We maintain road embankments, dykes and solar parks with our own crews and repair our own machines. Many banks are too steep to walk, so we need a remote-controlled tracked slope mower.

1. Cut 800 mm wide in one pass.
2. Set the cutting height from 20 to 180 mm by radio, also with 450 N of mud packed on the cutting unit.
3. Work up, down and across slopes of 45 degrees, at 3 km/h, and hold still there when stopped or without power.
4. At any cutting height, the cutting unit must be able to rise at least 20 mm over a hump.
5. Take a stump against the front or side of the cutting unit at 2,000 N, and a bump of 3,750 N under one end of one track, without lasting damage.
6. Blade tips must run no faster than 96.5 m/s.
7. Control must reach 150 m. A lost signal or a stop control on the machine must end travel and stop the engine.
8. For our trailers and low panel rows: at most 1,350 mm wide, 1,200 mm long, 700 mm high and 300 kg.
9. It runs on petrol, at least one hour per filling. Its electrics must suit our 24 V chargers.
10. It works in dust, wet grass and rain, and stands outdoors.
11. Crews must be able to change blades, tracks and other wearing parts on site with hand tools.
12. We need 300 machines a year.

**Design reasoning**

**What a 45 degree bank asks**

I size the drive for 266 kg, the estimated sum of the pieces, although the rated mass is 245 kg. On 45 degrees the weight pulls back with 266 × 9.81 × sin 45° = 1,845 N, and rolling resistance of a tenth adds 185 N. Nine sprocket teeth of 60 mm pitch give a working radius of 86 mm, so each track needs 2,030 / 2 × 0.086 = 87 N m.

The other loads are a stump at 2,000 N, a bump of 3,750 N on one idler, and the pull of the blades.

**Engine fixed, or engine on the deck**

The cutter has to travel 160 mm vertically. With the engine fixed to the frame, a belt and a separate spindle would have to follow that travel. I put a vertical-shaft engine on the deck and the cutter on its crankshaft, which saves spindle, bearings and cutter belt. The price is that the lift carries about 950 N, and that the crankshaft takes every blow on the cutter.

The deck hangs between the tracks. Track centres 1,050 mm apart give a stance of 1,200 mm, and across a 45 degree slope the machine tips only if its centre of mass lies above 600 mm. The frame's peak is at 629 mm. Nose uphill it tips over the rear idlers, near the batteries; that margin has to be worked out with the deck raised, and the rear idlers set further back, on longer tracks, if needed. The tracks leave 200 mm uncut beside a wall.

**Getting power to two tracks**

Hydrostatic drive would bring a pump, hoses and servo valves. Electric motors steer directly from the radio by their difference in speed, so a generator feeds a 24 V battery and one brushless motor per track.

Each motor gives 3.2 N m at 3,000 rpm. Through 32:1 spur gearing at 90% efficiency that is 92 N m, against 87 needed, with 190 at peak. The speed is 3,000 / 32 × 0.54 m = 51 m/min, or 3.0 km/h. A self-locking worm box would hold the slope by itself, but at less than 50% efficiency it would give under 51 N m. Spur gears do not lock, so each motor has a spring-applied brake.

Two motors at 42 A draw 84 A at 24 V, before motor losses; the generator's regulator gives 90 A, so the current with losses has to be worked out. A V-belt with datum diameters of 125 and 63 mm drives the generator at about twice engine speed.

**A cutter that meets stones**

A rigid blade would pass each blow straight to the crankshaft. I use two swinging knives on a carrier, pivoted at 250 mm and reaching 400 mm. The governor is set to 2,275 rpm, where their tips run at 0.400 × 238.2 = 95.3 m/s. At 2,300 rpm a knife swung aside would pass the limit with its corner. Each knife weighs about 0.34 kg and pulls about 6.2 kN. A hardened bush with a spigot in the carrier takes that pull, so the M12 bolt only clamps. The knives are 5 mm wear steel with two ground edges; turned over, a knife cuts with its second edge.

A swung knife's corner reaches 402 mm. The deck's skirts stand out to an inner face at 416 mm there, which leaves 14 mm. They are 5 mm S355, because a stump can push them toward the knives.

**Lifting the deck level**

One actuator with a cross shaft would need a path through the engine. Four corner actuators would need four-way control. I use one actuator per side, a tie bar and two bell cranks, with a hanger at each corner. Position sensors let the control board keep the sides within 2 mm.

A stroke of 100 mm gives the 160 mm of lift. The ratio is worst at the top, 1.77, so 950 N of deck and 450 N of mud need 1,400 × 1.77 / 2 = 1,240 N from each actuator, rated at 2,500 N. At 6 mm/s the full travel takes 17 s. Self-locking screws hold the height.

The hangers' slots let the deck float up 25 mm. One end rising alone pitches it 3.6 degrees over the 400 mm between hangers, so each guide bush bears on a 3 mm land and flares both ways.

Two 20 mm guide rods take the stump. With the deck at its lowest, a blow at a front corner puts 2,304 N on the nearer rod, 176 mm from its socket: 405 N m, or 520 MPa. That calls for hardened 42CrMo4; mild steel would bend.

**Carrying the tracks outside the frame**

A bump on an idler acts 85 mm outside the side plate: 3,750 × 0.085 = 319 N m. Three 10 mm stand-offs per side saddle the track beam and run up the 8 mm side plate. Both are S355. Their soft upper toes are the most stressed place there, at an estimated 300 MPa.

Each track runs on a raised rear sprocket, two idlers and two rollers. Eye bolts move the idlers in slots to tension it.

**Keeping the electrics dry and within reach**

Batteries, controller and relays sit in a steel box at the rear, with notches for the track motors. A fan blows in through a filter, the lid closes on foam, and the floor has drains. The aerial stands outside the steel. Charging sockets, stop button and key are on a recessed rear panel.

The stop button and the key both feed the contactor and the relay coils. Opening either one applies the track brakes and earths the magneto. Looms follow the top rails, and those to the deck have slack for its travel.

**Made in hundreds**

At 300 a year, sawn tube and laser-cut, folded plate need no dedicated dies, so frame and deck are weldments of S235 with S355 where stated. Hood, lid and panels are 2 mm DC01. Bores that must line up are reamed after welding. Hood and crossbeam have 0.5 mm of play a side, filled by shims, to drop onto a welded frame.

The wheels come to 2,400 a year, which justifies a sand-casting pattern: ductile iron with 5 degrees of draft, turned for two sealed 6204 bearings. The control panel is turret-punched, since its louvres must be formed. Rubber flaps are die-cut. Tracks, gearmotors, actuators, engine, generator, tank and batteries are bought.

**Building and mending it**

The frame is welded first, then wheels, gearmotors and sprockets go on. The electrics are lowered into the open box. The power unit is built on its plate and bolted to the deck, which rises into the frame as one unit. Linkage, covers and lid follow, and the tracks go on last over slackened idlers.

Knives come off from below with one bolt and nut each. For the belt, the carrier comes off first, then a screwed cover. The generator slides 24 mm inward to free the belt.

**Check against the brief**

1. Cut: met, 800 mm.
2. Height 20 to 180 mm with mud: met with the knives' first edge, at half the actuators' rating. Turned over, they cut 4.5 mm higher and miss 20 mm; the second edge must be ground from the other face.
3. Slope: with a clean deck, the rated torque exceeds the need by only 5%, and mass, efficiency and rolling resistance are estimates, so climbing at 3.0 km/h is to be tested. With 450 N of mud the slope is missed: each track needs 102 N m, which is above the rated torque and only within the peak. The motors must be rated a tenth above 102 / 32 / 0.9 = 3.54 N m, at 3.9 N m, and the box's notches, now 6 mm from them, deepened if the stronger ones are longer. The relay board lies 11 mm behind the right notch's wall and the controller 14 mm, and the equaliser on the left notch's wall stands 8.5 mm from a battery, so new places for them may have to be worked out too. With the mud the two draw 84 × 102 / 92 = 93 A before losses, above the regulator's 90 A; how long the batteries cover the rest has to be worked out and tested, and a larger generator fitted if they run down. Grip on wet grass, brake holding and the engine's lubrication at 45 degrees are to be tested; the engine's maker must first approve that angle.
4. Rise over humps: 25 mm up to a cutting height of 155 mm, but missed above 160 mm, because the buffers meet the guides at 180. The frame with its guides must stand 20 mm higher over the tracks, with hangers and guide rods longer by as much and the idlers moved to suit the raised sprockets, or a deck at 200 mm would strike the track motors; at 650 mm the machine is still low enough. The rods' lever grows to 196 mm and their stress to 520 × 196 / 176 = 579 MPa from the stump alone.
5. Stump and bump: on a 45 degree climb deck and mud add 1,400 × sin 45° / 2 = 495 N to each guide rod. With the longer lever, 2,799 × 0.196 = 549 N m gives 704 MPa, too near the yield of hardened 42CrMo4, about 750 MPa at this size. The rods must be thicker, with sockets and bushes to suit; the rest of both load paths, above all the skirts and the stand-off toes, is to be tested.
6. Tip speed: within the limit only at the governor's setting, with almost no margin. The corner of a knife swung aside, at 402 mm, runs at 0.402 × 238.2 = 95.8 m/s; at 2,300 rpm it would run at 96.8 m/s and miss the limit. The governor's overspeed is to be tested, and its setting lowered until the peak stays under 2,290 rpm.
7. Range: to be tested, as the box shades the aerial toward the rear. The stop button is met by its circuit; the response to a lost signal is to be tested. Missed for the cutter, which has no brake and coasts after a stop. A brake on the crankshaft must act at every stop; its torque and its place have to be worked out, and its stopping time is to be tested.
8. Size and mass: met, 1,200 × 1,060 × 630 mm and 245 kg rated; the estimated 266 kg also fits, but leaves 34 kg for the changes named here, whose mass has to be added up.
9. Fuel: 7.5 kW at 0.35 kg/kWh uses 3.5 L/h, so 5.5 L should last 1.5 hours; to be tested on slopes. 24 V: two 12 V batteries in series suit the voltage; whether the buyer's chargers are made for lead-acid and stay within the sockets' 10 A is still to be asked.
10. Dust, rain and standing outdoors: to be tested; the guide rods are only blackened and need protection from rust.
11. Field repair: hand tools suffice for knives, tracks and complete wheels. Pressed-in bushes would need a press or puller, so four screws hold each guide bush by its flange, and spare cranks are supplied with bushes fitted. The generator's pulley lies behind the hatch's rear edge, so that reach is to be tried.
12. Volume: the chosen processes suit 300 a year; hours per machine and suppliers' capacity have to be worked out.

Front and rear are closed by flaps only, so bystanders must stay clear of thrown stones. Chain curtains must hang outside the flaps, clear of the knives, and pass a thrown-object test; they add weight. In front the knives pass 16 mm behind the flaps, so the chains' length and swing have to be worked out. The model below doesn't have the higher frame, the thicker guide rods, the knives' new grind, the stronger motors, the crankshaft brake or the chain curtains; all of them and the uphill margin hold up its release.

design.py (build123d, millimetres) builds the pieces and their assembly, and ends with product, the parts list, where each made piece names the folder of its shop programs. Its other words: bodies: what moves as one, the first standing still; joins: how the copies of a body hold; joints: a tree, each at 0 in the pose drawn; stops: copies that meet at the end of a range; loops: pins that close a linkage; couples: gears, screws, belts and cables; cables: drawn only; order: each copy with the way it comes from, and how far; show: about six seconds of the product at work; yearly: how many are made in a year; spec: the ratings, loads, sizes and flows of such a product; drives: what moves each axis; tools: tool points with their payload. Part 1 of 4:

FILE: design.py
"""Remote-controlled tracked slope mower, petrol-electric, 800 mm cut. x to its right, y forward, z up."""
import math
from functools import cache

from build123d import *


# ---------------------------------------------------------------- sizes

SHEET, SHEET_BEND = 2, 2  # covers: thickness and inside bend radius
PLATE, PLATE_BEND = 3, 3  # deck pan, brackets
EDGE_BREAK = 0.3  # brushed onto the cut edges that a hand meets
FOLD_RELIEF = 0.5  # a corner of the outline keeps so far from a fold
TUBE, RAIL, TUBE_WALL, RAIL_WALL, TUBE_CORNER = 30, 40, 2, 2.5, 4  # square tubes
CLEAR = {3: 3.4, 4: 4.5, 5: 5.5, 6: 6.6, 8: 9, 10: 11, 12: 13}  # clearance holes
TAP_DRILL, RUN_ON = {3: 2.5, 5: 4.2, 6: 5, 8: 6.8, 10: 8.5, 12: 10.2}, 7  # and how far it runs on past a blind thread

# Side frames, as (y, z) along their outer edge
FRAME_X = 440
INNER_X = FRAME_X - TUBE
LEAN, TOP_SLOPE, HOOD_SLOPE = 5, 9.5, 15.5
REAR_TOP = (-546, 545)
REAR_POST_L, TOP_RAIL_L, HOOD_RAIL_L = 266, 507, 525
REAR_POST_SCREWS = (28, 125, 215)  # from its top
TOP_RAIL_SCREWS = (155, 292, 430)  # from its rear end
BEAM_SCREWS = (407, 477)
POD_SCREWS = (225, 330)
ACCESS_D = 11
RIVET_NUT, COVER_HOLE = (7, 12), 6.5  # M5 in the tubes, and the hole over it that takes up the frame's error
TOP_RAIL_CLIPS, HOOD_RAIL_CLIPS, RAIL_CLIP_HOLE, LOOM_DROP = (365, 455), (80, 290), 6.5, 6

# Lower frame
SIDE_T, SIDE_TOP, SIDE_BOTTOM = 8, 315, 68  # side plate
SIDE_X = FRAME_X - SIDE_T
SIDE_NOSE_Z, SIDE_LEG_Y, SIDE_HEEL = 235, 265, (-400, 245)
SIDE_WINDOW_Y, SIDE_WINDOW_Z = [(-205, -60), (20, 140)], (110, 215)  # they lighten it between the stand-offs
RAIL_Z, RAIL_REAR, RAIL_FRONT = SIDE_TOP - RAIL / 2, -254, 404
RAIL_X = SIDE_X - RAIL / 2
REAR_CROSS_Y = -460
POST_X, POST_Y, POST_TOP = SIDE_X - 1.5 * RAIL, -237, 452  # actuator post; the rear hanger passes it as the deck floats
EAR_T, EAR_W, EAR_GAP, EAR_HOLE = 5, 28, 17, 10.2  # its clevis

# Tracks, 150 x 60 x 36
TRACK_X, TRACK_W, TRACK_LINKS = 525, 150, 36
CARCASS, CORD, LUG_H, HORN_H = 14, 7, 16, 16  # cords and guide horns
BAND_W, BAND_H = 30, 5  # the raised band between the lugs
POCKET_L, POCKET_W, POCKET_DEPTH = 30, 17, 16  # for the sprocket's teeth, between the steel core bars
# A tread lug at its top and its foot, across and along the track
LUG_TOP = [(14, -12), (20, -13), (22, -19), (30, -19), (33, -12), (49, -6), (70, -14), (70, -5), (54, 3), (51, 14), (42, 14), (41, 1), (27, -4), (14, -3)]
LUG_FOOT = [(12, -21), (17, -22), (19, -27), (33, -27), (37, -21), (49, -17), (74, -24), (74, 6), (60, 12), (55, 23), (38, 23), (35, 11), (26, 7), (12, 8)]
WHEEL_D, WHEEL_W, WHEEL_EDGE = 130, 36, 1.5
WHEEL_Z = WHEEL_D / 2 + CARCASS + LUG_H
IDLER_Y, ROLLER_Y = (-430, 358), (-170, 100)
WHEEL_RIM_T, WHEEL_WEB_T, WHEEL_HUB_D, WHEEL_DRAFT = 7, 10, 60, 5
BEARING_BORE, BEARING_D, BEARING_W = 20, 47, 14  # ball bearing 6204-2RS
BEARING_SEAT = BEARING_D - 0.02  # N7
AXLE_D = BEARING_BORE - 0.03  # g6 over its zinc
WHEEL_SHOULDER, WHEEL_SHOULDER_D = 4, 41
CIRCLIP_GROOVE_D, CIRCLIP_GROOVE_W = 49.5, 1.85  # circlip DIN 472 47
AXLE_BORE, SPACER_D, SPACER_BORE, SLEEVE_EDGE = 12.5, 26, 20.2, 0.5
WHEEL_PLAY = 0.3  # a side, for the wheel to slide into the coated beam; its bolt draws the walls in
BEAM_W, BEAM_T, BEAM_BEND, BEAM_WALL_H = 70, 4, 4, 56  # track beam
BEAM_WEB_Y, BEAM_WINDOW = (-350, 278), (124, 42)
TENSION_TRAVEL, TENSION_REACH, TENSION_LUG, TENSION_LUG_T = 30, 85, (30, 30), 6
EYE_D, EYE_W, EYE_L, EYE_SPACER = 25, 14, 110, (24, 13, 9)  # eye bolts that tension the track
STANDOFF_Y, STANDOFF_T, STANDOFF_SPAN, STANDOFF_REACH = (-243, -20, 180), 10, (-24, 110), 105  # span about the axles
STANDOFF_KNEE, STANDOFF_TOE = (16, 66, 60), 3  # it runs out softly into the side plate
STANDOFF_L = TRACK_X - BEAM_W / 2 - FRAME_X

# Track drive: 3000 rpm through 32:1 to 9 teeth of 60 mm gives 3.0 km/h on the batteries, 3.5 at the generator's 28 V
SPROCKET = (-332, 259)  # y, z
TEETH, ROOT_R, TOOTH_H, TOOTH_ROOT, TOOTH_TIP, SPROCKET_T = 9, 79, 15, 25, 19, 15
HUB_BORE, HUB_D, HUB_FLANGE_D, HUB_FLANGE_T, HUB_L, HUB_BOLT_R = 25, 45, 80, 14, 35, 31
HUB_KEY = (8, 15.8)  # DIN 6885 key: width, and floor from the axis
HUB_X = TRACK_X - SPROCKET_T / 2 - HUB_FLANGE_T
GEAR_OFFSET, GEAR_ANGLE, GEAR_RATIO = 63, 84, 32
TRACK_TORQUE = (92, 190)  # N m, rated and peak; a 45 degree slope takes 87 with the rolling resistance
GEAR_BODY_R, GEAR_FLANGE_R, GEAR_DEPTH, GEAR_FLANGE_T = (54, 62), (77, 68), 29, 6  # at the output, at the motor
GEAR_BOLT_R, GEAR_BOLT_ANGLES = 67, (-155, -105, 105, 155)
MOTOR_R, MOTOR_L, BRAKE_L = 61, 107, 28

# Rear box; u, v, w are across, up and out of its rear face
BOX_X, BOX_END_X, BOX_NOTCH_X = INNER_X, 404, 270
BOX_FRONT, BOX_NOTCH_Y, FLOOR_Z = -321, -391, 311
RIM_HEAD, RIM_TOP_V, RIM_BOTTOM_V, RECESS = 25, -29.5, -215, 16  # the rim round the control panel
RIM_HEAD_BACK, PANEL_GAP = TUBE - RIM_HEAD - 0.5, 1  # the head lies behind the lid's lip
LID_FLANGE, LID_SCREWS, LID_SCREW_Z, LID_NUT_HOLE = 21, (-240, -78, 78, 240), 532, 6.4  # the lid's front flange is screwed to the wall
LID_GAP, LID_EAVES, LID_HOOK, LID_HOOK_PLAY = 1, 4, 12, 0.3  # its rear lip hooks under the rim's head
SEAL_W, SEAL_T, SEAL_SQUEEZE = 8, 4, 1  # foam between the lid and the walls
DRAIN_AT, DRAIN_D = [(u * x, y) for u in (1, -1) for x, y in ((390, -486), (255, -330))], 6
TAB_U, TAB_W, TAB_H, TAB_T = (-315, 0, 315), 24, 22, 5
LOUVRE_U, LOUVRE_TOP, LOUVRE_PITCH, LOUVRE_ROWS, LOUVRE = (-257, -52), -68, 14.5, 9, (100, 9, 3.5)  # length, width, height
STOP_AT, KEY_AT, ROCKER_AT, METER_AT = (70, -82), (70, -152), (157, -82), (281, -82)
SOCKET_AT, SOCKET_D, SOCKET_SCREWS = [(157, -156), (281, -156)], 24, 38
SWITCH_HOLE, SWITCH_DEPTH, ROCKER_HOLE, METER_HOLE = 22.5, 36, (22, 29), (56, 30)  # IEC 60947-5-1 22 mm; KCD4
BEACON_Y, BEACON_D, BEACON_SCREWS = -435, 74, 50
FAN_AT, FAN, FAN_T, FAN_HOLES = (-447, 425), 80, 25, 71.5
FILTER_T, FILTER_H = 3, 9
GROMMET_HOLE = 28
LOOM_GROMMET, MOTOR_GROMMET, GENERATOR_GROMMET = (375, 492), (351, 395), (-315, 450)  # x, z in the end walls
ENGINE_GROMMET = (215, 395)
AERIAL_AT, AERIAL_THREAD = (-195, 517), 6.35  # SMA bulkhead, 1/4-36 UNS
CLIP_X, CLIP_Z, CLIP_H = (-40, 60), 503, 19  # loom clips on the front wall
NOTCH_CLIP_Y = -374  # and on the sides of the notches

# Electrics in the box, as x, y on the floor or x, z on the wall
BATTERY, BATTERY_X, BATTERY_Y = (181, 77, 167), -145, (-366, -443)  # 12 V 20 Ah block
BATTERY_POSTS, TRAY_H, TRAY_PLAY = (75, 24), 16, 0.5
CLAMP_BAR, CLAMP_BOLTS = (226, 30, 5), 204
BREAKER_AT, BREAKER_FEET = (-8, -385), [(0, -32), (0, 32)]
BLOCK_AT, BLOCK_FEET, BLOCK_WAYS = (65, -385), [(-32, 0), (32, 0)], (-30, -18, -6, 6, 18, 30)
FUSES_AT, FUSES_FEET, FUSES_H = (70, -428), [(-32, 0), (32, 0)], 26
CONTROLLER_AT, CONTROLLER_FEET = (188, -382), [(u, v) for u in (-58, 58) for v in (-44, 44)]
CONTACTOR_AT, CONTACTOR_FEET = (62, 455), [(-22, 0), (22, 0)]
RECEIVER_AT, RECEIVER_FEET = (-12, 425), [(-14, 0), (14, 0)]
REGULATOR_AT, REGULATOR_FEET = (-335, -425), [(-42, 0), (42, 0)]
CHARGE_FUSE_AT, CHARGE_FUSE_FEET, CHARGE_FUSE_STUDS = (-4, 478), [(-28, 0), (28, 0)], 14
EQUALISER_AT, EQUALISER_FEET, EQUALISER = (-358, 435), [(0, -28), (0, 28)], (56, 70, 24)  # y, z on the side of the left notch
FOOT_THREAD = 11  # depth of the tapped holes in these units
BOARD_AT, BOARD, BOARD_T, BOARD_CORNER, BOARD_LIFT = (182, 473), (150, 100), 1.6, 2, 12
BOARD_FEET = [(u, v) for u in (-70, 70) for v in (-45, 45)]
# The relay board's sockets, from its middle
PLUGS = {"supply": (-58, -41), "beacon": (-20, -43), "fan": (-9, -43), "stop": (2, -43), "key pod": (26, -41), "engine": (54, -41), "left actuator": (-32, -3), "right actuator": (-6, -3),
         "left lamp": (11, 3), "right lamp": (21, 3), "receiver": (-52, 43), "controller": (-36, 43), "servo": (-20, 43), "rocker": (67, 30)}

# Hood, nose, beam and side panels
HOOD_START, HOOD_L, HOOD_TIP, HOOD_SCOOP, HOOD_SKIRT = 117, 410, 454, 138, 26
HOOD_SCREWS = (15, 130, 245, 360)
COVER_PLAY, SHIM = 0.5, (12, 6.2)  # a side, for hood and beam to drop onto the welded and coated frame; shims chosen to suit then fill it
HOOD_SLOT_V, HOOD_SLOT_W, HOOD_SLOTS = 300, 8, [(-246, -189), (-183, -85), (-79, 79), (85, 183), (189, 246)]
HOOD_SHORT_SLOT = (324, 80)  # v, length
CHEVRONS, CHEVRON_W, CHEVRON_RISE = [(374, 22), (402, 8)], 34, 12  # arrow vents: v, depth
NOSE_X, NOSE_OUT, NOSE_H = 408, (2, 42), 163  # it stands out so far at its ends and its middle
LAMP_U, LAMP_V, LAMP_OPENING, LAMP = 312, -47, (140, 35), (150, 44, 32)
CHIN_BACK, CHIN_DRAIN = 14, (250, 10)  # from the front posts' face; x and diameter
SHELF, SHELF_SCREWS = (110, 34), 80
CROSSBEAM_W, CROSSBEAM_H, CROSSBEAM_AT, CROSSBEAM_END_T = 122, 30, 442, 6
PANEL_BOTTOM, PANEL_FOOT_Y, PANEL_TAB_Y, PANEL_ARCH = 298, -120, -450, 8
PANEL_LOW_SCREWS = [(-470, 298), (-140, 307)]
VENT_Y, VENT_L, VENT_W, VENT_TOP, VENT_PITCH, VENT_ROWS, VENT_WEB = -462, 96, 6, 462, 16, 6, 12
# The jagged opening in the side panel
FLASH = [(-352, 486), (-312, 456), (-135, 404), (-213, 442), (-246, 503), (-264, 460), (-276, 500), (-310, 471)]

# Deck
CUT_Z, CUT_RANGE = 80, (20, 180)  # cutting height
LIFT = (CUT_RANGE[0] - CUT_Z, CUT_RANGE[1] - CUT_Z)
DECK_X, DECK_REAR, DECK_FRONT, DECK_Z, SKIRT_H, LIP_H = 408, -424, 462, 150, 76, 25
SKIRT_T, SKIRT_X, SKIRT_FOLDS = 5, 421, (-255, -195, 235, 295)  # the skirts stand out to pass the knives by 14
SKIRT_EAR = (12, 34)  # their ends rise to the lips: length at the top and at the foot
FLAP_W, FLAP_H, FLAP_T, FLAP_PITCH, FLAP_SLIT, FLAP_HEAD = 800, 114, 4, 80, 4, 28  # the flaps hang in one plane
FLAP_TRIM = (25, 25, 10)  # the middle front tongues end so much higher, and swing in above the knives
FLAP_BOLTS, FLAP_BOLT_Z = (-360, -240, -120, 0, 120, 240, 360), 15
GUIDE_X, GUIDE_Y, GUIDE_D, GUIDE_PLAY = 311, 76, 20, 0.4
GUIDE_PLATE_X, GUIDE_PLATE_W, GUIDE_PLATE_T = 282, 110, 8
GUIDE_THREAD = (8, 18)  # diameter, depth
GUIDE_BUSH_D, GUIDE_BUSH_PLAY, GUIDE_FLANGE_D, GUIDE_FLANGE_T, GUIDE_SCREW_R = 25, 0.05, 58, 3, 23  # screwed down, to be changed on site; the heads clear the buffer
GUIDE_LAND, GUIDE_FLARE = 3, 7  # the bore opens by this angle each way from a short land, so that the floating deck can pitch
ROD_SOCKET_D, ROD_SOCKET_L, ROD_SOCKET_TOP, ROD_SOCKET_PLAY = 30, 54, DECK_Z + 6, 0.2  # welded through pan and stringer
GUIDE_FIT, GUIDE_PIN = 0.05, 6  # the rod's play in its socket, and the spring pin ISO 8752 through both
STRINGER_Z, GUIDE_ROD_Z = DECK_Z - PLATE - RAIL / 2, ROD_SOCKET_TOP - ROD_SOCKET_L
BUFFER_D, BUFFER_BORE, BUFFER_T = 32, 19.2, 10  # rubber, touched just as the actuators' limit switches open
GUIDE_TOP = SIDE_TOP - RAIL + GUIDE_FLANGE_T
GUIDE_BUSH_L = GUIDE_TOP - (ROD_SOCKET_TOP + BUFFER_T + LIFT[1])
GUIDE_FLARE_L = (GUIDE_BUSH_L - GUIDE_LAND) / 2
GUIDE_ROD_TOP = GUIDE_TOP - LIFT[0] + BUFFER_T
GUIDE_ROD_L = GUIDE_ROD_TOP - GUIDE_ROD_Z
HATCH_W, HATCH_Y, HATCH_COVER_W, HATCH_LAP = 160, (-150, 125), 212, 10  # for changing the belt
HATCH_SCREWS, CLINCH_HOLE = [(u, v) for u in (-93, 93) for v in (-135, -10, 115)], 8.7

# Lift linkage
PIVOT_Y, PIVOT_D, PIVOT_PLAY, PIVOT_HEAD = (-80, 320), 20, 0.06, (28, 3)
PIVOT_PRESS, PIVOT_END, PIVOT_END_PLAY, SPLIT_PIN = 0.05, 8, 0.5, 5  # it is pressed into the side plate; split pin ISO 1234
LINK_T, LINK_W, LINK_HOLE, LINK_THREAD = 8, 30, 14, 8
SHORT_ARM, LONG_ARM, CRANK_DROOP, HANGER_L, LUG_BACK = 72, 115, 10, 100, 100  # long arm and hanger
HANGER_FLOAT, HANGER_SLOT_W = 25, 14.2  # the deck rides up so far over a hump
CRANK_X, CRANK_HUB_D, CRANK_SPIGOT_D, CRANK_BORE, CRANK_HUB_L = POST_X - 14, 36, 31, 23, 33.5  # hub
LINK_BUSH_D, LINK_BUSH_BORE, LINK_BUSH_FLANGE, LINK_BUSH_L = 13.9, 8.2, (20, 2), 10.5
LINK_WASHER = (20, 8.4, 1.5)
ACTUATOR_PIN, ROD_L = (-198, 420), 185  # about 240 between its pins when shut, 100 of stroke
TIE_LUG = (171, 54)  # the actuator's pin from the tie bar's rear hole
DECK_LUG_W = 50

# Engine, generator, tank and cutter
ENGINE_Y, GENERATOR_Y = 44, -200
BED_X, BED_Y, BED_T, BED_RAIL_X = 150, (-305, 180), 6, 125
BED_Z = DECK_Z + TUBE + BED_T
BED_BOLT_Y, BED_SLEEVE_D = (-260, -140, 160), 14
ENGINE_FEET = [(u, v) for u in (-72, 72) for v in (-72, 72)]  # 8 inch bolt circle
GENERATOR_FEET, GENERATOR_BASE = [(u, v) for u in (-83, 83) for v in (-40, 40)], (192, 150, 10)
BELT_SLACKEN, BELT_TAKE_UP = 24, 16  # the generator slides so far toward the engine and away from it, as ISO 155 asks
JACK_Z, JACK_LUG, JACK_THREAD = 9, (30, 20, 6), 38  # a screw through a lug on the plate draws it tight
CRANKSHAFT_D, CRANKSHAFT_L, CRANK_KEY = 25.4, 80, (6.35, 15.7)  # 1 inch shaft, 1/4 inch key
GENERATOR_SHAFT_D, GENERATOR_KEY = 17, (5, 10.8)  # DIN 6885 key
PULLEY_D, PULLEY_W, PULLEY_Z = (129, 67), 16, 162  # outside; datum diameters 125 and 63
PULLEY_RECESS = (26, 5)  # sinks the generator's end screw, so that the belt passes under it
GROOVE_TOP, GROOVE_DEPTH, GROOVE_ANGLE = 9.7, 11, (38, 34)  # belt grooves ISO 4183 SPZ, for datum diameters over and up to 80
TANK, TANK_Z, TANK_SEAM, TANK_TOP = (278, 184), 340, 411, 468
TANK_BOLTS = [(u, v) for u in (-162, 162) for v in (-35, 35)]
TANK_CAP_AT, TANK_GAUGE_AT, TANK_TAP_AT, TANK_NECK, PAD_T = (-10, -3), (86, 3), (-105, 55), 462, 5
STAND_X, STAND_L, STAND_FOOT, STAND_TOP, STAND_WINDOW = 146, 160, 38, 32, (60, 130)
THROTTLE_AT, THROTTLE_FEET, THROTTLE_H = (-60, -90), [(-20, 0), (20, 0)], 42
CUTTER_HUB_D, CUTTER_SPIGOT, CUTTER_BOLT_R, CUTTER_THREAD = 80, (36, 5), 31, 18
CAP_D, CAP_T, CAP_BORE, CAP_PILOT, CAP_RECESS = 44, 8, 11.5, 4, (28, 4)  # hardened washer of the 7/16 inch blade bolt
CARRIER_W, CARRIER_T, KNIFE_R = 80, 10, 250
KNIFE_W, KNIFE_T, KNIFE_L, KNIFE_BEVEL, KNIFE_LAND = 60, 5, 149, 30, 0.5
KNIFE_BUSH_D, KNIFE_BUSH_BORE, KNIFE_BUSH_FLANGE, KNIFE_PLAY = 28, 12.3, (40, 3), 1
KNIFE_SEAT_D, KNIFE_SPIGOT = 16, (15.9, 9)  # the spigot, not the bolt, takes the knife's pull of 6.2 kN
CARRIER_Z = CUT_Z + KNIFE_T + KNIFE_PLAY
CUTTER_HUB_L = PULLEY_Z - CARRIER_Z - CARRIER_T

# Standard fasteners: across flats or diameter, and height
HEADS = {"ISO4017": {5: (8, 3.5), 6: (10, 4), 8: (13, 5.3), 10: (16, 6.4), 11.11: (16, 7), 12: (18, 7.5)}, "ISO4762": {6: (10, 6), 8: (13, 8)},
         "ISO7045": {3: (5.6, 2.4), 4: (8, 3.1), 5: (9.5, 3.7)}, "ISO7380": {6: (10.5, 3.3), 8: (14, 4.4)}, "ISO10642": {12: (26.88, 7.44)}}
NUTS = {"ISO4032": {10: (16, 8.4, 8.4)}, "ISO10511": {3: (5.5, 2.4, 4), 4: (7, 3.2, 5), 6: (10, 5.2, 7), 8: (13, 6.8, 9.2), 10: (16, 8.4, 11.4), 12: (18, 10.8, 14.4)}}
WASHERS = {6: (6.4, 12, 1.6), 8: (8.4, 16, 1.6), 12: (13, 24, 2.5), 20: (21, 37, 3)}
WIDE_WASHERS = {6: (6.6, 22, 2), 8: (9, 28, 3), 10: (11, 34, 3)}  # DIN 440
FLANGE_NUT, CLINCH_NUTS = (26, 18, 13.7), {5: (8.7, 2, LID_NUT_HOLE), 6: (11, 4, CLINCH_HOLE)}  # DIN 6927 M12: flange, across flats, height
LOCK_WASHERS, LOCK_T = {8: (13.5, 8.7), 10: (16.6, 10.7)}, 2  # wedge-locking pairs, DIN 25201

# ---------------------------------------------------------------- geometry

UP, DOWN, AHEAD, BACK, RIGHT, LEFT = (0, 0, 1), (0, 0, -1), (0, 1, 0), (0, -1, 0), (1, 0, 0), (-1, 0, 0)
SIDES = (1, -1)  # right, left
ON_Z0 = (Align.CENTER, Align.CENTER, Align.MIN)


def sin(a):
    return math.sin(math.radians(a))


def cos(a):
    return math.cos(math.radians(a))


def tan(a):
    return math.tan(math.radians(a))


def step(p, length, angle):
    return (p[0] + length * cos(angle), p[1] + length * sin(angle))


def bearing_of(p, q):
    return math.degrees(math.atan2(q[1] - p[1], q[0] - p[0]))


def at(x, y, z, z_dir=UP, x_dir=None):
    return Plane((x, y, z), x_dir=x_dir or (AHEAD if z_dir[0] else RIGHT), z_dir=z_dir).location


def flank(side, x, thickness, p=(0, 0), angle=0):
    """The place of a flat piece that lies along the machine, from x outward."""
    return at(x if side > 0 else -x - thickness, *p, RIGHT, (0, cos(angle), sin(angle)))


def across(side, x, p, way=1, angle=0):
    """The place of a round piece whose axis points outward (way 1) or inward (way -1)."""
    return at(side * x, *p, (side * way, 0, 0), (0, cos(angle), sin(angle)))


PEAK = step(REAR_TOP, TOP_RAIL_L, TOP_SLOPE)
FRONT_TOP = step(PEAK, HOOD_RAIL_L, -HOOD_SLOPE)
REAR_FOOT = step(REAR_TOP, REAR_POST_L, LEAN - 90)
FRONT_POST_L = (FRONT_TOP[1] - SIDE_TOP) / cos(LEAN)
REAR_MITRE, PEAK_MITRE, FRONT_MITRE = (90 + LEAN - TOP_SLOPE) / 2, (TOP_SLOPE + HOOD_SLOPE) / 2, (90 + LEAN - HOOD_SLOPE) / 2
MOTOR = step(SPROCKET, GEAR_OFFSET, GEAR_ANGLE)
GEAR_BOLTS = [step(SPROCKET, GEAR_BOLT_R, GEAR_ANGLE + a) for a in GEAR_BOLT_ANGLES]
REAR = at(0, *REAR_TOP, (0, -cos(LEAN), -sin(LEAN)))
TOP = at(0, *REAR_TOP, (0, -sin(TOP_SLOPE), cos(TOP_SLOPE)))
HOOD = at(0, *step(PEAK, HOOD_START, -HOOD_SLOPE), (0, sin(HOOD_SLOPE), cos(HOOD_SLOPE)))
NOSE = at(0, *FRONT_TOP, (0, cos(LEAN), -sin(LEAN)), LEFT)
NOSE_YAW = math.degrees(math.atan2(NOSE_OUT[1] - NOSE_OUT[0], NOSE_X))
PANEL = REAR * Pos(0, 0, -RECESS)
TAB_V = (RIM_BOTTOM_V + TAB_H / 2 + 1, RIM_TOP_V - TAB_H / 2 - 1)
WALL_Y, END_WALL_Y, LID_Z = BOX_FRONT - SHEET, BOX_NOTCH_Y - SHEET, REAR_TOP[1] - SHEET
WALL_TOP = LID_Z - SEAL_T + SEAL_SQUEEZE


def rear_point(v, depth):
    return step(step(REAR_TOP, v, 90 + LEAN), depth, LEAN)


def rim_y(z, depth):
    """y at height z of the plane that lies depth inside the box's rear face."""
    return REAR_TOP[0] + (REAR_TOP[1] - z) * tan(LEAN) + depth / cos(LEAN)


def top_point(length):
    return step(step(REAR_TOP, length, TOP_SLOPE), TUBE / 2, TOP_SLOPE - 90)


def nose_half(side):
    """The inner face of one half of the nose, at its lamp."""
    return Pos(0, 0, NOSE_OUT[1]) * Rot(0, side * NOSE_YAW, 0) * Pos(side * LAMP_U, LAMP_V, -SHEET)


PANEL_SCREWS = [rear_point(-v, TUBE / 2) for v in REAR_POST_SCREWS] + [top_point(v) for v in TOP_RAIL_SCREWS]


def crank_points(pivot_y, turn=0):
    """The hanger's pin and the tie bar's pin; turn raises the long arm."""
    pivot = (pivot_y, RAIL_Z)
    return step(pivot, LONG_ARM, 180 + CRANK_DROOP - turn), step(pivot, SHORT_ARM, 90 + CRANK_DROOP - turn)


def lug_z(turn):
    tip = crank_points(0, turn)[0]
    return tip[1] - math.sqrt(HANGER_L**2 - (tip[0] + LUG_BACK) ** 2)


def crank_turn(lift):
    low, high = -50, 70
    for _ in range(40):
        middle = (low + high) / 2
        low, high = (middle, high) if lug_z(middle) - lug_z(0) < lift else (low, middle)
    return middle


def rod_pin(turn=0):
    apex = crank_points(PIVOT_Y[0], turn)[1]
    return (apex[0] + TIE_LUG[0], apex[1] + TIE_LUG[1])


LUG_Z = lug_z(0)
CRANK_RANGE = [crank_turn(lift) for lift in LIFT]
ACTUATOR_L = math.dist(ACTUATOR_PIN, rod_pin())
ACTUATOR_RANGE = [math.dist(ACTUATOR_PIN, rod_pin(turn)) - ACTUATOR_L for turn in CRANK_RANGE]
ACTUATOR_ANGLE = bearing_of(ACTUATOR_PIN, rod_pin())

# ---------------------------------------------------------------- sketches and features


def outline(*corners):
    """A sketch through corners (u, v) or (u, v, radius)."""
    area = sum(a[0] * b[1] - a[1] * b[0] for a, b in zip(corners, corners[1:] + corners[:1]))
    with BuildSketch() as sketch:
        Polygon(*[c[:2] for c in (corners if area > 0 else corners[::-1])], align=None)
        for corner in corners:
            if len(corner) > 2:
                fillet(sketch.vertices().sort_by_distance((*corner[:2], 0))[0], corner[2])
    return sketch.sketch


def folded(points, thickness, radius):
    """The section of a folded sheet: one face runs through points, the metal lies to their left."""
    ways = [bearing_of(p, q) for p, q in zip(points, points[1:])]
    near, far = [points[0]], [step(points[0], thickness, ways[0] + 90)]
    for p, before, after in zip(points[1:], ways, ways[1:]):
        turn = (after - before + 180) % 360 - 180
        near.append((*p, radius + thickness * (turn > 0)))
        far.append((*step(p, thickness / cos(turn / 2), before + 90 + turn / 2), radius + thickness * (turn < 0)))
    return outline(*near, points[-1], step(points[-1], thickness, ways[-1] + 90), *far[::-1])


def tangents(circles):
    """The heading of the belt that leaves each of the circles (u, v, radius), anticlockwise round them."""
    return [bearing_of(a, b) + math.degrees(math.asin((a[2] - b[2]) / math.dist(a[:2], b[:2]))) for a, b in zip(circles, circles[1:] + circles[:1])]


def wrap(*circles, grow=0):
    """The sketch that a belt encloses round circles (u, v, radius), listed anticlockwise."""
    ways = tangents(circles)
    with BuildSketch() as sketch:
        with BuildLine():
            for k, circle in enumerate(circles):
                ahead = circles[(k + 1) % len(circles)]
                ThreePointArc(*[step(circle, circle[2] + grow, ways[k - 1] - 90 + u * ((ways[k] - ways[k - 1]) % 360)) for u in (0, 0.5, 1)])
                Line(step(circle, circle[2] + grow, ways[k] - 90), step(ahead, ahead[2] + grow, ways[k] - 90))
        make_face()
    return sketch.sketch


def holes(points, diameter, plane=Plane.XY):
    """Through holes, square to the plane."""
    with Locations(*[plane.location * Pos(*p) for p in points]):
        Cylinder(diameter / 2, 2000, mode=Mode.SUBTRACT)


def bores(points, diameter, depth, plane=Plane.XY):
    """Holes from the plane into its normal's direction."""
    with Locations(*[plane.location * Pos(*p) for p in points]):
        Cylinder(diameter / 2, depth, align=ON_Z0, mode=Mode.SUBTRACT)


def boss(diameter, z0, z1, p=(0, 0), plane=Plane.XY, mode=Mode.ADD):
    with Locations(plane.location * Pos(*p, z0)):
        Cylinder(diameter / 2, z1 - z0, align=ON_Z0, mode=mode)


def block(length, width, z0, z1, p=(0, 0), radius=0, plane=Plane.XY, mode=Mode.ADD):
    with BuildSketch(plane.offset(z0)) as sketch:
        with Locations(p):
            RectangleRounded(length, width, radius) if radius else Rectangle(length, width)
    extrude(sketch.sketch, amount=z1 - z0, dir=plane.z_dir, mode=mode)


def turned(profile, mode=Mode.ADD):
    """A revolve about z of corners (radius, z) or (radius, z, fillet)."""
    revolve(Plane.XZ * outline(*profile), Axis.Z, mode=mode)


def blind_thread(diameter, depth, place):
    """A tapped hole along the place's z, with the run-on and the point of its drill."""
    r, core, end = diameter / 2, TAP_DRILL[diameter] / 2, depth + RUN_ON
    revolve(place * (Plane.XZ * outline((0, 0), (r, 0), (r, depth), (core, depth), (core, end), (0, end + core * tan(20)))), place.z_axis, mode=Mode.SUBTRACT)


def keyway(key, z0, z1):
    block(key[1], key[0], z0, z1, (key[1] / 2, 0), mode=Mode.SUBTRACT)


def wall_of(size):
    return RAIL_WALL if size == RAIL else TUBE_WALL


def square_tube(size, length, start=0, end=0):
    """A tube along x. Its face at +y runs from 0 to length, and the mitres fall back from there."""
    wall = wall_of(size)
    with BuildSketch(Plane.YZ) as section:
        RectangleRounded(size, size, TUBE_CORNER)
        RectangleRounded(size - 2 * wall, size - 2 * wall, TUBE_CORNER - wall, mode=Mode.SUBTRACT)
    extrude(section.sketch, amount=length + size * (end < 0), dir=RIGHT)
    if start or end:
        back = size + 1
        extrude(outline((-tan(start), size / 2 + 1), (back * tan(start), -size / 2 - 1), (length - back * tan(end), -size / 2 - 1), (length + tan(end), size / 2 + 1)),
                amount=size, both=True, mode=Mode.INTERSECT)


def wall_holes(side, lengths, diameter):
    """Holes through the wall of a 30 mm tube that faces side * z."""
    bores([(length, 0) for length in lengths], diameter, TUBE, Plane.XY if side > 0 else Plane.XY.offset(-TUBE))


def plain_tube(size, length):
    with BuildPart() as part:
        square_tube(size, length)
    return part.part


def break_edges(part, thickness, size):
    """Chamfers the outline and the windows of a sheet piece on both faces."""
    if size:
        normals = {}
        for face in part.faces():
            for edge in face.edges():
                normals.setdefault(edge, []).append(face.normal_at(edge @ 0.5))
        broad = part.faces().filter_by(GeomType.PLANE).filter_by(lambda face: 2 * face.area > thickness * face.outer_wire().length)
        chamfer([edge for edge in broad.edges() if not edge.is_closed and abs(Vector.dot(*normals[edge])) < 0.5], size)


def flat_piece(sketch, thickness, *drilled):
    """A plate with groups of holes (points, diameter)."""
    with BuildPart() as part:
        extrude(sketch, amount=thickness)
        for points, diameter in drilled:
            holes(points, diameter)
    return part.part


def sleeve(outside, bore, length, edge=0):
    with BuildPart() as part:
        boss(outside, 0, length)
        holes([(0, 0)], bore)
        if edge:
            chamfer(part.edges().filter_by(GeomType.CIRCLE).group_by(SortBy.RADIUS)[-1], edge)
    return part.part


def flanged_bush(outside, bore, length, flange):
    """The flange stands on z = 0."""
    with BuildPart() as part:
        turned([(bore / 2, 0), (flange[0] / 2, 0), (flange[0] / 2, flange[1]), (outside / 2, flange[1]), (outside / 2, length - 0.4), (outside / 2 - 0.4, length), (bore / 2, length)])
    return part.part


def moved(points, by):
    return [(p[0] + by[0], p[1] + by[1]) for p in points]


def mirrored(corners):
    """Corners on the right, from the rear forward, and then their images on the left."""
    return [*corners, *[(-c[0], *c[1:]) for c in corners[::-1]]]


def ring_of(count, radius, start=0):
    return [step((0, 0), radius, start + k * 360 / count) for k in range(count)]


# ---------------------------------------------------------------- frame


def gear_case(radii, grow=0):
    return wrap((*SPROCKET, radii[0]), (*MOTOR, radii[1]), grow=grow)


def make_side_plate(edge=EDGE_BREAK):
    rear, front = rim_y(SIDE_TOP, TUBE), RAIL_FRONT + RAIL
    with BuildPart() as part:
        extrude(outline((rear, SIDE_TOP), (rim_y(SIDE_HEEL[1], TUBE), SIDE_HEEL[1], 20), (SIDE_HEEL[0], SIDE_BOTTOM, 30), (SIDE_LEG_Y, SIDE_BOTTOM, 15),
                        (SIDE_LEG_Y, SIDE_NOSE_Z, 40), (front, SIDE_NOSE_Z, 5), (front, SIDE_TOP)), amount=SIDE_T)
        extrude(gear_case(GEAR_BODY_R, 1), amount=SIDE_T, mode=Mode.SUBTRACT)
        holes(GEAR_BOLTS, CLEAR[8])
        holes([(y, RAIL_Z) for y in PIVOT_Y], PIVOT_D)
        holes(PANEL_LOW_SCREWS, 5)
        for y0, y1 in SIDE_WINDOW_Y:
            block(y1 - y0, SIDE_WINDOW_Z[1] - SIDE_WINDOW_Z[0], 0, SIDE_T, ((y0 + y1) / 2, sum(SIDE_WINDOW_Z) / 2), 30, mode=Mode.SUBTRACT)
        break_edges(part, SIDE_T, edge)
    return part.part


RAIL_PIVOTS = [(y - RAIL_REAR, 0) for y in PIVOT_Y]


def make_lower_rail():
    with BuildPart() as part:
        square_tube(RAIL, RAIL_FRONT - RAIL_REAR)
        holes(RAIL_PIVOTS, PIVOT_D)
    return part.part


def make_cross_tube():
    return plain_tube(RAIL, 2 * SIDE_X)


def rear_post(side):
    with BuildPart() as part:
        square_tube(TUBE, REAR_POST_L, end=REAR_MITRE)
        wall_holes(side, [REAR_POST_L - v for v in REAR_POST_SCREWS], RIVET_NUT[0])
    return part.part


def top_rail(side):
    fixings = BEAM_SCREWS + (POD_SCREWS if side > 0 else ())
    with BuildPart() as part:
        square_tube(TUBE, TOP_RAIL_L, REAR_MITRE, PEAK_MITRE)
        wall_holes(side, TOP_RAIL_SCREWS, RIVET_NUT[0])
        bores([(v, 0) for v in TOP_RAIL_CLIPS], RAIL_CLIP_HOLE, TUBE, Plane.XZ)
        wall_holes(side, fixings, ACCESS_D)
        wall_holes(-side, fixings, CLEAR[6])
    return part.part


def hood_rail(side):
    with BuildPart() as part:
        square_tube(TUBE, HOOD_RAIL_L, PEAK_MITRE, FRONT_MITRE)
        wall_holes(side, [HOOD_START + v for v in HOOD_SCREWS], RIVET_NUT[0])
        bores([(v, 0) for v in HOOD_RAIL_CLIPS], RAIL_CLIP_HOLE, TUBE, Plane.XZ)
    return part.part


def make_right_rear_post():
    return rear_post(1)


def make_left_rear_post():
    return rear_post(-1)


def make_right_top_rail():
    return top_rail(1)


def make_left_top_rail():
    return top_rail(-1)


def make_right_hood_rail():
    return hood_rail(1)


def make_left_hood_rail():
    return hood_rail(-1)


def make_front_post():
    with BuildPart() as part:
        square_tube(TUBE, FRONT_POST_L, FRONT_MITRE, -LEAN)
    return part.part


def make_actuator_post():
    return plain_tube(RAIL, POST_TOP - (SIDE_TOP - RAIL))


def make_post_cap():
    with BuildPart() as part:
        block(RAIL - 1, RAIL - 1, 0, PLATE, radius=TUBE_CORNER)
    return part.part


def make_post_ear():
    back, r = POST_Y + RAIL / 2 - ACTUATOR_PIN[0], EAR_W / 2
    return flat_piece(outline((back, -r), (r, -r, r - 2), (r, r, r - 2), (back, r)), EAR_T, ([(0, 0)], EAR_HOLE))


GUIDE_SCREWS = ring_of(4, GUIDE_SCREW_R, 45)


def make_guide_plate():
    inner, outer, r = GUIDE_PLATE_X - GUIDE_X, SIDE_X - GUIDE_X, GUIDE_PLATE_W / 2
    return flat_piece(outline((inner, -r, 4), (outer, -r), (outer, r), (inner, r, 4)), GUIDE_PLATE_T, ([(0, 0)], GUIDE_BUSH_D), (GUIDE_SCREWS, 5))


GUIDE_BORE = GUIDE_D + GUIDE_PLAY
GUIDE_MOUTH = GUIDE_BORE + 2 * GUIDE_FLARE_L * tan(GUIDE_FLARE)


def make_guide_bush():
    mouth, land = GUIDE_MOUTH / 2, GUIDE_BORE / 2
    with BuildPart() as part:
        add(flanged_bush(GUIDE_BUSH_D - GUIDE_BUSH_PLAY, GUIDE_BORE, GUIDE_BUSH_L, (GUIDE_FLANGE_D, GUIDE_FLANGE_T)))
        holes(GUIDE_SCREWS, CLEAR[5])
        turned([(0, 0), (mouth, 0), (land, GUIDE_FLARE_L), (land, GUIDE_FLARE_L + GUIDE_LAND), (mouth, GUIDE_BUSH_L), (0, GUIDE_BUSH_L)], Mode.SUBTRACT)
    return part.part


def make_standoff():
    """A web that saddles the track beam and spreads its moment up the side plate; x points outward."""
    (foot, head), top = STANDOFF_SPAN, BEAM_WALL_H / 2 + BEAM_BEND + BEAM_T
    return flat_piece(outline((0, foot), (STANDOFF_L, foot), (STANDOFF_L, top), (STANDOFF_REACH, top), (STANDOFF_REACH, top + 8), STANDOFF_KNEE, (STANDOFF_TOE, head), (0, head)), STANDOFF_T)


def make_track_beam(edge=EDGE_BREAK):
    """A channel open to the ground; y runs along it, and the axles lie at z = 0."""
    half, r = BEAM_W / 2, BEAM_WALL_H / 2
    top = r + BEAM_BEND + BEAM_T
    with BuildPart() as part:
        extrude(Plane.XZ.offset(-BEAM_WEB_Y[1]) * folded([(half, -r), (half, top), (-half, top), (-half, -r)], BEAM_T, BEAM_BEND), amount=BEAM_WEB_Y[1] - BEAM_WEB_Y[0])
        with BuildSketch(Plane.YZ.offset(half - BEAM_T), Plane.YZ.offset(-half)):
            with Locations((sum(IDLER_Y) / 2, -FOLD_RELIEF / 2)):
                SlotCenterToCenter(IDLER_Y[1] - IDLER_Y[0] + TENSION_TRAVEL, BEAM_WALL_H - FOLD_RELIEF)
        extrude(amount=BEAM_T)
        with BuildSketch(Plane.YZ):
            with Locations(*[(y, 0) for y in IDLER_Y]):
                SlotCenterToCenter(TENSION_TRAVEL, CLEAR[12])
        extrude(amount=BEAM_W, both=True, mode=Mode.SUBTRACT)
        holes([(y, 0) for y in ROLLER_Y], CLEAR[12], Plane.YZ)
        for y in ROLLER_Y:
            block(BEAM_WINDOW[1], BEAM_WINDOW[0], r, top, (0, y), 6, mode=Mode.SUBTRACT)
        break_edges(part, BEAM_T, edge)
    return part.part


def make_tension_lug():
    foot, r = -EYE_SPACER[2] - EYE_W / 2, TENSION_LUG[1] / 2
    return flat_piece(outline((foot, -r), (foot + TENSION_LUG[0], -r, 5), (foot + TENSION_LUG[0], r, 5), (foot, r)), TENSION_LUG_T, ([(0, 0)], 10.5))


# ---------------------------------------------------------------- rear box


def make_rim_tube():
    return plain_tube(TUBE, 2 * BOX_X)


def make_rim_head():
    return plain_tube(RIM_HEAD, 2 * BOX_X)


def make_rim_upright():
    return plain_tube(TUBE, RIM_TOP_V - RIM_BOTTOM_V)


def make_panel_tab():
    foot = -TAB_H / 2 - 1
    return flat_piece(outline((-TAB_W / 2, foot), (TAB_W / 2, foot), (TAB_W / 2, foot + TAB_H, 5), (-TAB_W / 2, foot + TAB_H, 5)), TAB_T, ([(0, 0)], 5))


def box_plan(rear):
    outer, inner = SHEET_BEND + SHEET, SHEET_BEND
    return outline((-BOX_X, rear), (BOX_X, rear), (BOX_X, BOX_NOTCH_Y), (BOX_NOTCH_X, BOX_NOTCH_Y, inner), (BOX_NOTCH_X, BOX_FRONT, outer),
                   (-BOX_NOTCH_X, BOX_FRONT, outer), (-BOX_NOTCH_X, BOX_NOTCH_Y, inner), (-BOX_X, BOX_NOTCH_Y))


LID_LIP_V = RIM_TOP_V - LID_HOOK_PLAY - SHEET


def make_box_lid(edge=EDGE_BREAK):
    """Its top is z = 0."""
    half, notch, front, rear = BOX_X - LID_GAP, (BOX_NOTCH_X + LID_EAVES, BOX_NOTCH_Y + LID_EAVES), BOX_FRONT + SHEET, (REAR_TOP[0], 0)
    lip, bend, hook_x = step(rear, LID_LIP_V, 90 + LEAN), SHEET + SHEET_BEND, BOX_X - TUBE - 2 * LID_GAP
    top = [(front, -LID_FLANGE), (front, 0), rear]
    right = [(half, rear[0] - 1), (half, notch[1], 3), (*notch, LID_EAVES), (notch[0], front + 1)]
    with BuildPart() as part:
        extrude(Plane.YZ * folded([*top, step(lip, bend + FOLD_RELIEF, 90 + LEAN)], SHEET, SHEET_BEND), amount=half, both=True)
        extrude(Plane.YZ * folded([*top, lip, step(lip, LID_HOOK, LEAN)], SHEET, SHEET_BEND), amount=hook_x, both=True)
        extrude(outline(*mirrored(right)), amount=50, both=True, mode=Mode.INTERSECT)
        holes([(u * BEACON_SCREWS / 2, BEACON_Y) for u in SIDES], CLEAR[4])
        holes([(0, BEACON_Y)], 10)
        bores([(x, LID_SCREW_Z - REAR_TOP[1]) for x in LID_SCREWS], COVER_HOLE, 2 * SHEET, Plane.XZ.offset(-front))
        break_edges(part, SHEET, edge)
    return part.part


def make_lid_seal():
    """It lies over the box's wall and ends."""
    def edge(inset):
        rear = rim_y(LID_Z, TUBE + LID_HOOK + 3)
        return mirrored([(BOX_END_X + SHEET + 1 - inset, rear), (BOX_END_X + SHEET + 1 - inset, BOX_NOTCH_Y + 1 - inset), (BOX_NOTCH_X + 1 - inset, BOX_NOTCH_Y + 1 - inset), (BOX_NOTCH_X + 1 - inset, BOX_FRONT - 0.5 - inset)])

    return flat_piece(outline(*edge(0), *edge(SEAL_W)[::-1]), SEAL_T)


FLOOR_SCREWS = moved(BREAKER_FEET, BREAKER_AT) + moved(BLOCK_FEET, BLOCK_AT) + moved(CONTROLLER_FEET, CONTROLLER_AT) + moved(REGULATOR_FEET, REGULATOR_AT) + moved(FUSES_FEET, FUSES_AT)
CLAMP_AT = [(BATTERY_X + u * CLAMP_BOLTS / 2, sum(BATTERY_Y) / 2) for u in SIDES]
CLIP_AT = [(x, CLIP_Z) for x in CLIP_X]
WALL_SCREWS = moved(CONTACTOR_FEET, CONTACTOR_AT) + moved(RECEIVER_FEET, RECEIVER_AT) + moved(CHARGE_FUSE_FEET, CHARGE_FUSE_AT) + CLIP_AT
NOTCH_SCREWS = [(s, (NOTCH_CLIP_Y, CLIP_Z)) for s in SIDES] + [(-1, p) for p in moved(EQUALISER_FEET, EQUALISER_AT)]
END_GROMMETS = [(s * x, z) for x, z in (LOOM_GROMMET, MOTOR_GROMMET) for s in SIDES] + [GENERATOR_GROMMET]
BOARD_SCREWS = moved(BOARD_FEET, BOARD_AT)
FAN_SCREWS = [(u * FAN_HOLES / 2, v * FAN_HOLES / 2) for u in SIDES for v in SIDES]


def make_box_floor():
    return flat_piece(box_plan(rim_y(FLOOR_Z - SHEET, TUBE)), SHEET, (FLOOR_SCREWS, CLEAR[5]), (CLAMP_AT, CLEAR[6]), (DRAIN_AT, DRAIN_D))


def make_box_wall():
    with BuildPart() as part:
        extrude(folded([(BOX_X, BOX_NOTCH_Y), (BOX_NOTCH_X, BOX_NOTCH_Y), (BOX_NOTCH_X, BOX_FRONT), (-BOX_NOTCH_X, BOX_FRONT), (-BOX_NOTCH_X, BOX_NOTCH_Y), (-BOX_X, BOX_NOTCH_Y)], SHEET, SHEET_BEND),
                amount=WALL_TOP - FLOOR_Z)
        for points, diameter in ((WALL_SCREWS, CLEAR[5]), (BOARD_SCREWS, CLEAR[3]), (END_GROMMETS + [ENGINE_GROMMET], GROMMET_HOLE), ([AERIAL_AT], CLEAR[6]),
                                 ([(x, LID_SCREW_Z) for x in LID_SCREWS], LID_NUT_HOLE)):
            holes(moved(points, (0, -FLOOR_Z)), diameter, Plane.XZ)
        for side, p in NOTCH_SCREWS:
            bores(moved([p], (0, -FLOOR_Z)), CLEAR[5], 3 * SHEET, Plane.YZ.offset(side * (BOX_NOTCH_X - SHEET / 2) - 1.5 * SHEET))
    return part.part


def make_box_end():
    edge = [(rim_y(FLOOR_Z, TUBE), FLOOR_Z), (END_WALL_Y, FLOOR_Z), (END_WALL_Y, WALL_TOP), (rim_y(WALL_TOP, TUBE), WALL_TOP)]
    return flat_piece(outline(*moved(edge, (-FAN_AT[0], -FAN_AT[1]))), SHEET, ([(0, 0)], FAN - 4), (FAN_SCREWS, CLEAR[4]))


LOUVRES = [(u, LOUVRE_TOP - k * LOUVRE_PITCH) for u in LOUVRE_U for k in range(LOUVRE_ROWS)]
PANEL_X, PANEL_V = BOX_X - TUBE - PANEL_GAP, (RIM_BOTTOM_V + PANEL_GAP, RIM_TOP_V - PANEL_GAP)
PANEL_HOLES = [(u, v) for u in TAB_U for v in TAB_V]
SOCKET_HOLES = [(u + s * SOCKET_SCREWS / 2, v) for u, v in SOCKET_AT for s in SIDES]


def louvre_hood(edge=0):
    """Open toward -y, where it stands highest; edge breaks its lip."""
    length, width, height = LOUVRE
    with BuildPart() as part:
        with BuildSketch(Plane.XZ.offset(width / 2)):
            Trapezoid(length, height, 45, align=(Align.CENTER, Align.MIN))
        extrude(amount=-width)
        extrude(Plane.YZ * outline((-width / 2, 0), (width / 2, 0), (-width / 2, height)), amount=length, both=True, mode=Mode.INTERSECT)
        if edge:
            chamfer(part.faces().sort_by(Axis.Y)[0].edges().sort_by(Axis.Z)[-1], edge)
    return part.part

def make_control_panel(edge=EDGE_BREAK):
    """Its outer face is z = 0."""
    hood, hollow = louvre_hood(edge), louvre_hood()
    with BuildPart() as part:
        block(2 * PANEL_X, PANEL_V[1] - PANEL_V[0], -SHEET, 0, (0, sum(PANEL_V) / 2))
        holes(PANEL_HOLES, COVER_HOLE)
        holes([STOP_AT, KEY_AT], SWITCH_HOLE)
        holes(SOCKET_AT, SOCKET_D)
        holes(SOCKET_HOLES, CLEAR[3])
        block(*ROCKER_HOLE, -SHEET, 0, ROCKER_AT, mode=Mode.SUBTRACT)
        block(*METER_HOLE, -SHEET, 0, METER_AT, mode=Mode.SUBTRACT)
        break_edges(part, SHEET, edge)
        with Locations(*LOUVRES):
            add(hood)
        with Locations(*[(*p, -SHEET) for p in LOUVRES]):
            add(hollow, mode=Mode.SUBTRACT)
    return part.part


TRAY = (BATTERY[0] + 2 * TRAY_PLAY, 2 * BATTERY[1] + 2 * TRAY_PLAY)


def make_battery_tray():
    x, y = TRAY[0] / 2 + SHEET, TRAY[1] / 2 + SHEET
    bend = SHEET + SHEET_BEND
    with BuildPart() as part:
        extrude(Plane.XZ * folded([(-x, TRAY_H), (-x, 0), (x, 0), (x, TRAY_H)], SHEET, SHEET_BEND), amount=y - bend, both=True)
        extrude(Plane.YZ * folded([(-y, TRAY_H), (-y, 0), (y, 0), (y, TRAY_H)], SHEET, SHEET_BEND), amount=x - bend, both=True)
    return part.part


def make_battery_clamp():
    with BuildPart() as part:
        block(*CLAMP_BAR[:2], 0, CLAMP_BAR[2], radius=5)
        holes([(u * CLAMP_BOLTS / 2, 0) for u in SIDES], CLEAR[6])
    return part.part


def make_relay_board():
    with BuildPart() as part:
        block(*BOARD, 0, BOARD_T, radius=BOARD_CORNER)
        holes(BOARD_FEET, 3.2)
    return part.part


# ---------------------------------------------------------------- covers

HOOD_X, CROSSBEAM_X = FRAME_X + COVER_PLAY + SHEET, INNER_X - COVER_PLAY


def make_hood(edge=EDGE_BREAK):
    """Its underside is z = 0, and y runs down the slope from its rear corners."""
    half, flat = HOOD_X, HOOD_X - SHEET - SHEET_BEND - FOLD_RELIEF
    with BuildPart() as part:
        extrude(Plane.XZ * folded([(half, -HOOD_SKIRT), (half, SHEET), (-half, SHEET), (-half, -HOOD_SKIRT)], SHEET, SHEET_BEND), amount=-HOOD_L)
        extrude(outline((-flat, HOOD_L), (flat, HOOD_L), (0, HOOD_TIP)), amount=SHEET)
        with BuildSketch():
            with BuildLine():
                ThreePointArc((-INNER_X, 0), (0, HOOD_SCOOP), (INNER_X, 0))
                Line((INNER_X, 0), (-INNER_X, 0))
            make_face()
        extrude(amount=2 * SHEET, both=True, mode=Mode.SUBTRACT)
        for left, right in HOOD_SLOTS:
            block(right - left, HOOD_SLOT_W, 0, SHEET, ((left + right) / 2, HOOD_SLOT_V), mode=Mode.SUBTRACT)
        block(HOOD_SHORT_SLOT[1], HOOD_SLOT_W, 0, SHEET, (0, HOOD_SHORT_SLOT[0]), mode=Mode.SUBTRACT)
        for v, depth in CHEVRONS:
            rear = [(-CHEVRON_W / 2, v), (0, v + CHEVRON_RISE), (CHEVRON_W / 2, v)]
            extrude(outline(*rear, *moved(rear[::-1], (0, depth))), amount=SHEET, mode=Mode.SUBTRACT)
        holes([(v, -TUBE / 2) for v in HOOD_SCREWS], COVER_HOLE, Plane.YZ)
        break_edges(part, SHEET, edge)
    return part.part


def make_nose(edge=EDGE_BREAK):
    """z points ahead; its top edge follows the hood's underside."""
    fall = tan(HOOD_SLOPE - LEAN)
    with BuildPart() as part:
        extrude(Plane.XZ * folded([(NOSE_X, NOSE_OUT[0]), (0, NOSE_OUT[1]), (-NOSE_X, NOSE_OUT[0])], SHEET, SHEET_BEND), amount=NOSE_H)
        extrude(outline((-NOSE_X, -NOSE_OUT[0] * fall), (0, -NOSE_OUT[1] * fall), (NOSE_X, -NOSE_OUT[0] * fall), (NOSE_X, 1), (-NOSE_X, 1)), amount=60, both=True, mode=Mode.SUBTRACT)
        for side in SIDES:
            block(*LAMP_OPENING, -1, SHEET + 1, plane=Plane(nose_half(side)), mode=Mode.SUBTRACT)
        break_edges(part, SHEET, edge)
    return part.part


def make_chin_plate():
    """It closes the nose from below; y points ahead."""
    inset = SHEET / cos(NOSE_YAW)
    corners = [(-NOSE_X + 1, -CHIN_BACK), (NOSE_X - 1, -CHIN_BACK), (NOSE_X - 1, NOSE_OUT[0] + tan(NOSE_YAW) - inset), (0, NOSE_OUT[1] - inset, SHEET_BEND), (-NOSE_X + 1, NOSE_OUT[0] + tan(NOSE_YAW) - inset)]
    return flat_piece(outline(*corners), SHEET, ([(u * CHIN_DRAIN[0], 0) for u in SIDES], CHIN_DRAIN[1]))


def make_lamp_shelf():
    half = SHELF[0] / 2
    return flat_piece(outline((-half, 0), (half, 0), (half, SHELF[1], 5), (-half, SHELF[1], 5)), PLATE, ([(u * SHELF_SCREWS / 2, LAMP[2] / 2) for u in SIDES], CLEAR[5]))


def make_crossbeam():
    half = CROSSBEAM_W / 2
    with BuildPart() as part:
        extrude(Plane.YZ * folded([(half, -CROSSBEAM_H), (half, 0), (-half, 0), (-half, -CROSSBEAM_H)], SHEET, SHEET_BEND), amount=CROSSBEAM_X, both=True)
    return part.part


def make_crossbeam_end():
    """Its screws lie on y = 0."""
    half, top = CROSSBEAM_W / 2 - SHEET - 0.2, TUBE / 2 - 2 * SHEET
    return flat_piece(outline((-half, -12), (half, -12), (half, top, 3), (-half, top, 3)), CROSSBEAM_END_T, ([(v - CROSSBEAM_AT, 0) for v in BEAM_SCREWS], 6))


def make_side_panel(edge=EDGE_BREAK):
    with BuildPart() as part:
        extrude(outline((*REAR_TOP, 3), (*REAR_FOOT, 3), (PANEL_TAB_Y, REAR_FOOT[1], 3), (PANEL_TAB_Y, PANEL_BOTTOM, 3), (PANEL_FOOT_Y, PANEL_BOTTOM, 3), (*PEAK, 3)), amount=SHEET)
        extrude(gear_case(GEAR_FLANGE_R, PANEL_ARCH), amount=SHEET, mode=Mode.SUBTRACT)
        extrude(outline(*FLASH), amount=SHEET, mode=Mode.SUBTRACT)
        with BuildSketch():
            for row in range(VENT_ROWS):
                z = VENT_TOP - row * VENT_PITCH
                y, short = VENT_Y + row * VENT_PITCH * tan(LEAN), (VENT_L - VENT_WEB) / 2
                with Locations(*([(y + u * (short + VENT_WEB) / 2, z) for u in SIDES] if row % 2 else [(y, z)])):
                    SlotOverall(short if row % 2 else VENT_L, VENT_W)
        extrude(amount=SHEET, mode=Mode.SUBTRACT)
        holes(PANEL_SCREWS + PANEL_LOW_SCREWS, COVER_HOLE)
        break_edges(part, SHEET, edge)
    return part.part


# ---------------------------------------------------------------- running gear

TRACK_WHEELS = ((*SPROCKET, ROOT_R), (IDLER_Y[0], WHEEL_Z, WHEEL_D / 2), (IDLER_Y[1], WHEEL_Z, WHEEL_D / 2))
TRACK_WAYS = tangents(TRACK_WHEELS)
TOOTH_ANGLE = TRACK_WAYS[-1] - 90 + (TRACK_WAYS[0] - TRACK_WAYS[-1]) % 360 / 2


def track_stations(shift):
    """A place on the track's inner face at each link: x along the track, z out of it."""
    runs = []
    for k, wheel in enumerate(TRACK_WHEELS):
        ahead, sweep = TRACK_WHEELS[(k + 1) % 3], (TRACK_WAYS[k] - TRACK_WAYS[k - 1]) % 360
        runs.append((math.radians(sweep) * (wheel[2] + CORD), wheel, TRACK_WAYS[k - 1], sweep))
        runs.append((math.sqrt(math.dist(wheel[:2], ahead[:2]) ** 2 - (wheel[2] - ahead[2]) ** 2), wheel, TRACK_WAYS[k], 0))
    total, places = sum(run[0] for run in runs), []
    for link in range(TRACK_LINKS):
        left = (runs[0][0] / 2 + (link + shift) * total / TRACK_LINKS) % total
        for length, wheel, way, sweep in runs:
            if left < length:
                way += sweep * left / length
                places.append(at(*step(step(wheel, wheel[2], way - 90), 0 if sweep else left, way), 0, (sin(way), -cos(way), 0), (cos(way), sin(way), 0)))
                break
            left -= length
    return places


def track_lug():
    with BuildPart() as part:
        sections = ((LUG_FOOT, CARCASS - 6), (LUG_TOP, CARCASS + LUG_H))
        loft([Plane.XY.offset(z) * outline(*[(-v, u) for u, v in corners]) for corners, z in sections], ruled=True)
    return part.part


def track_horn():
    inner = WHEEL_W / 2 + 2
    with BuildPart() as part:
        extrude(Plane.XZ.offset(-inner) * outline((-11, 3), (11, 3), (5, -HORN_H), (-5, -HORN_H)), amount=-10)
    return part.part


def track_pocket():
    with BuildPart() as part:
        block(POCKET_L, POCKET_W, -4, POCKET_DEPTH)
        extrude(outline(*[step((0, 0), 3.5 if k % 2 else 13, 45 + 45 * k) for k in range(8)]), amount=CARCASS + BAND_H + 1)
    return part.part


@cache
def make_track():
    lug, horn, pocket = track_lug(), track_horn(), track_pocket()
    with BuildPart() as part:
        extrude(wrap(*TRACK_WHEELS, grow=CARCASS), amount=TRACK_W / 2, both=True)
        extrude(wrap(*TRACK_WHEELS, grow=CARCASS + BAND_H), amount=BAND_W / 2, both=True)
        extrude(wrap(*TRACK_WHEELS), amount=TRACK_W / 2, both=True, mode=Mode.SUBTRACT)
        with Locations(*[place * Rot(0, 0, turn) for place in track_stations(0.5) for turn in (0, 180)]):
            add([lug, horn])
        with Locations(*track_stations(0)):
            add(pocket, mode=Mode.SUBTRACT)
        split(bisect_by=Plane.XZ, keep=Keep.BOTTOM)  # the lugs flatten on the ground
    return part.part
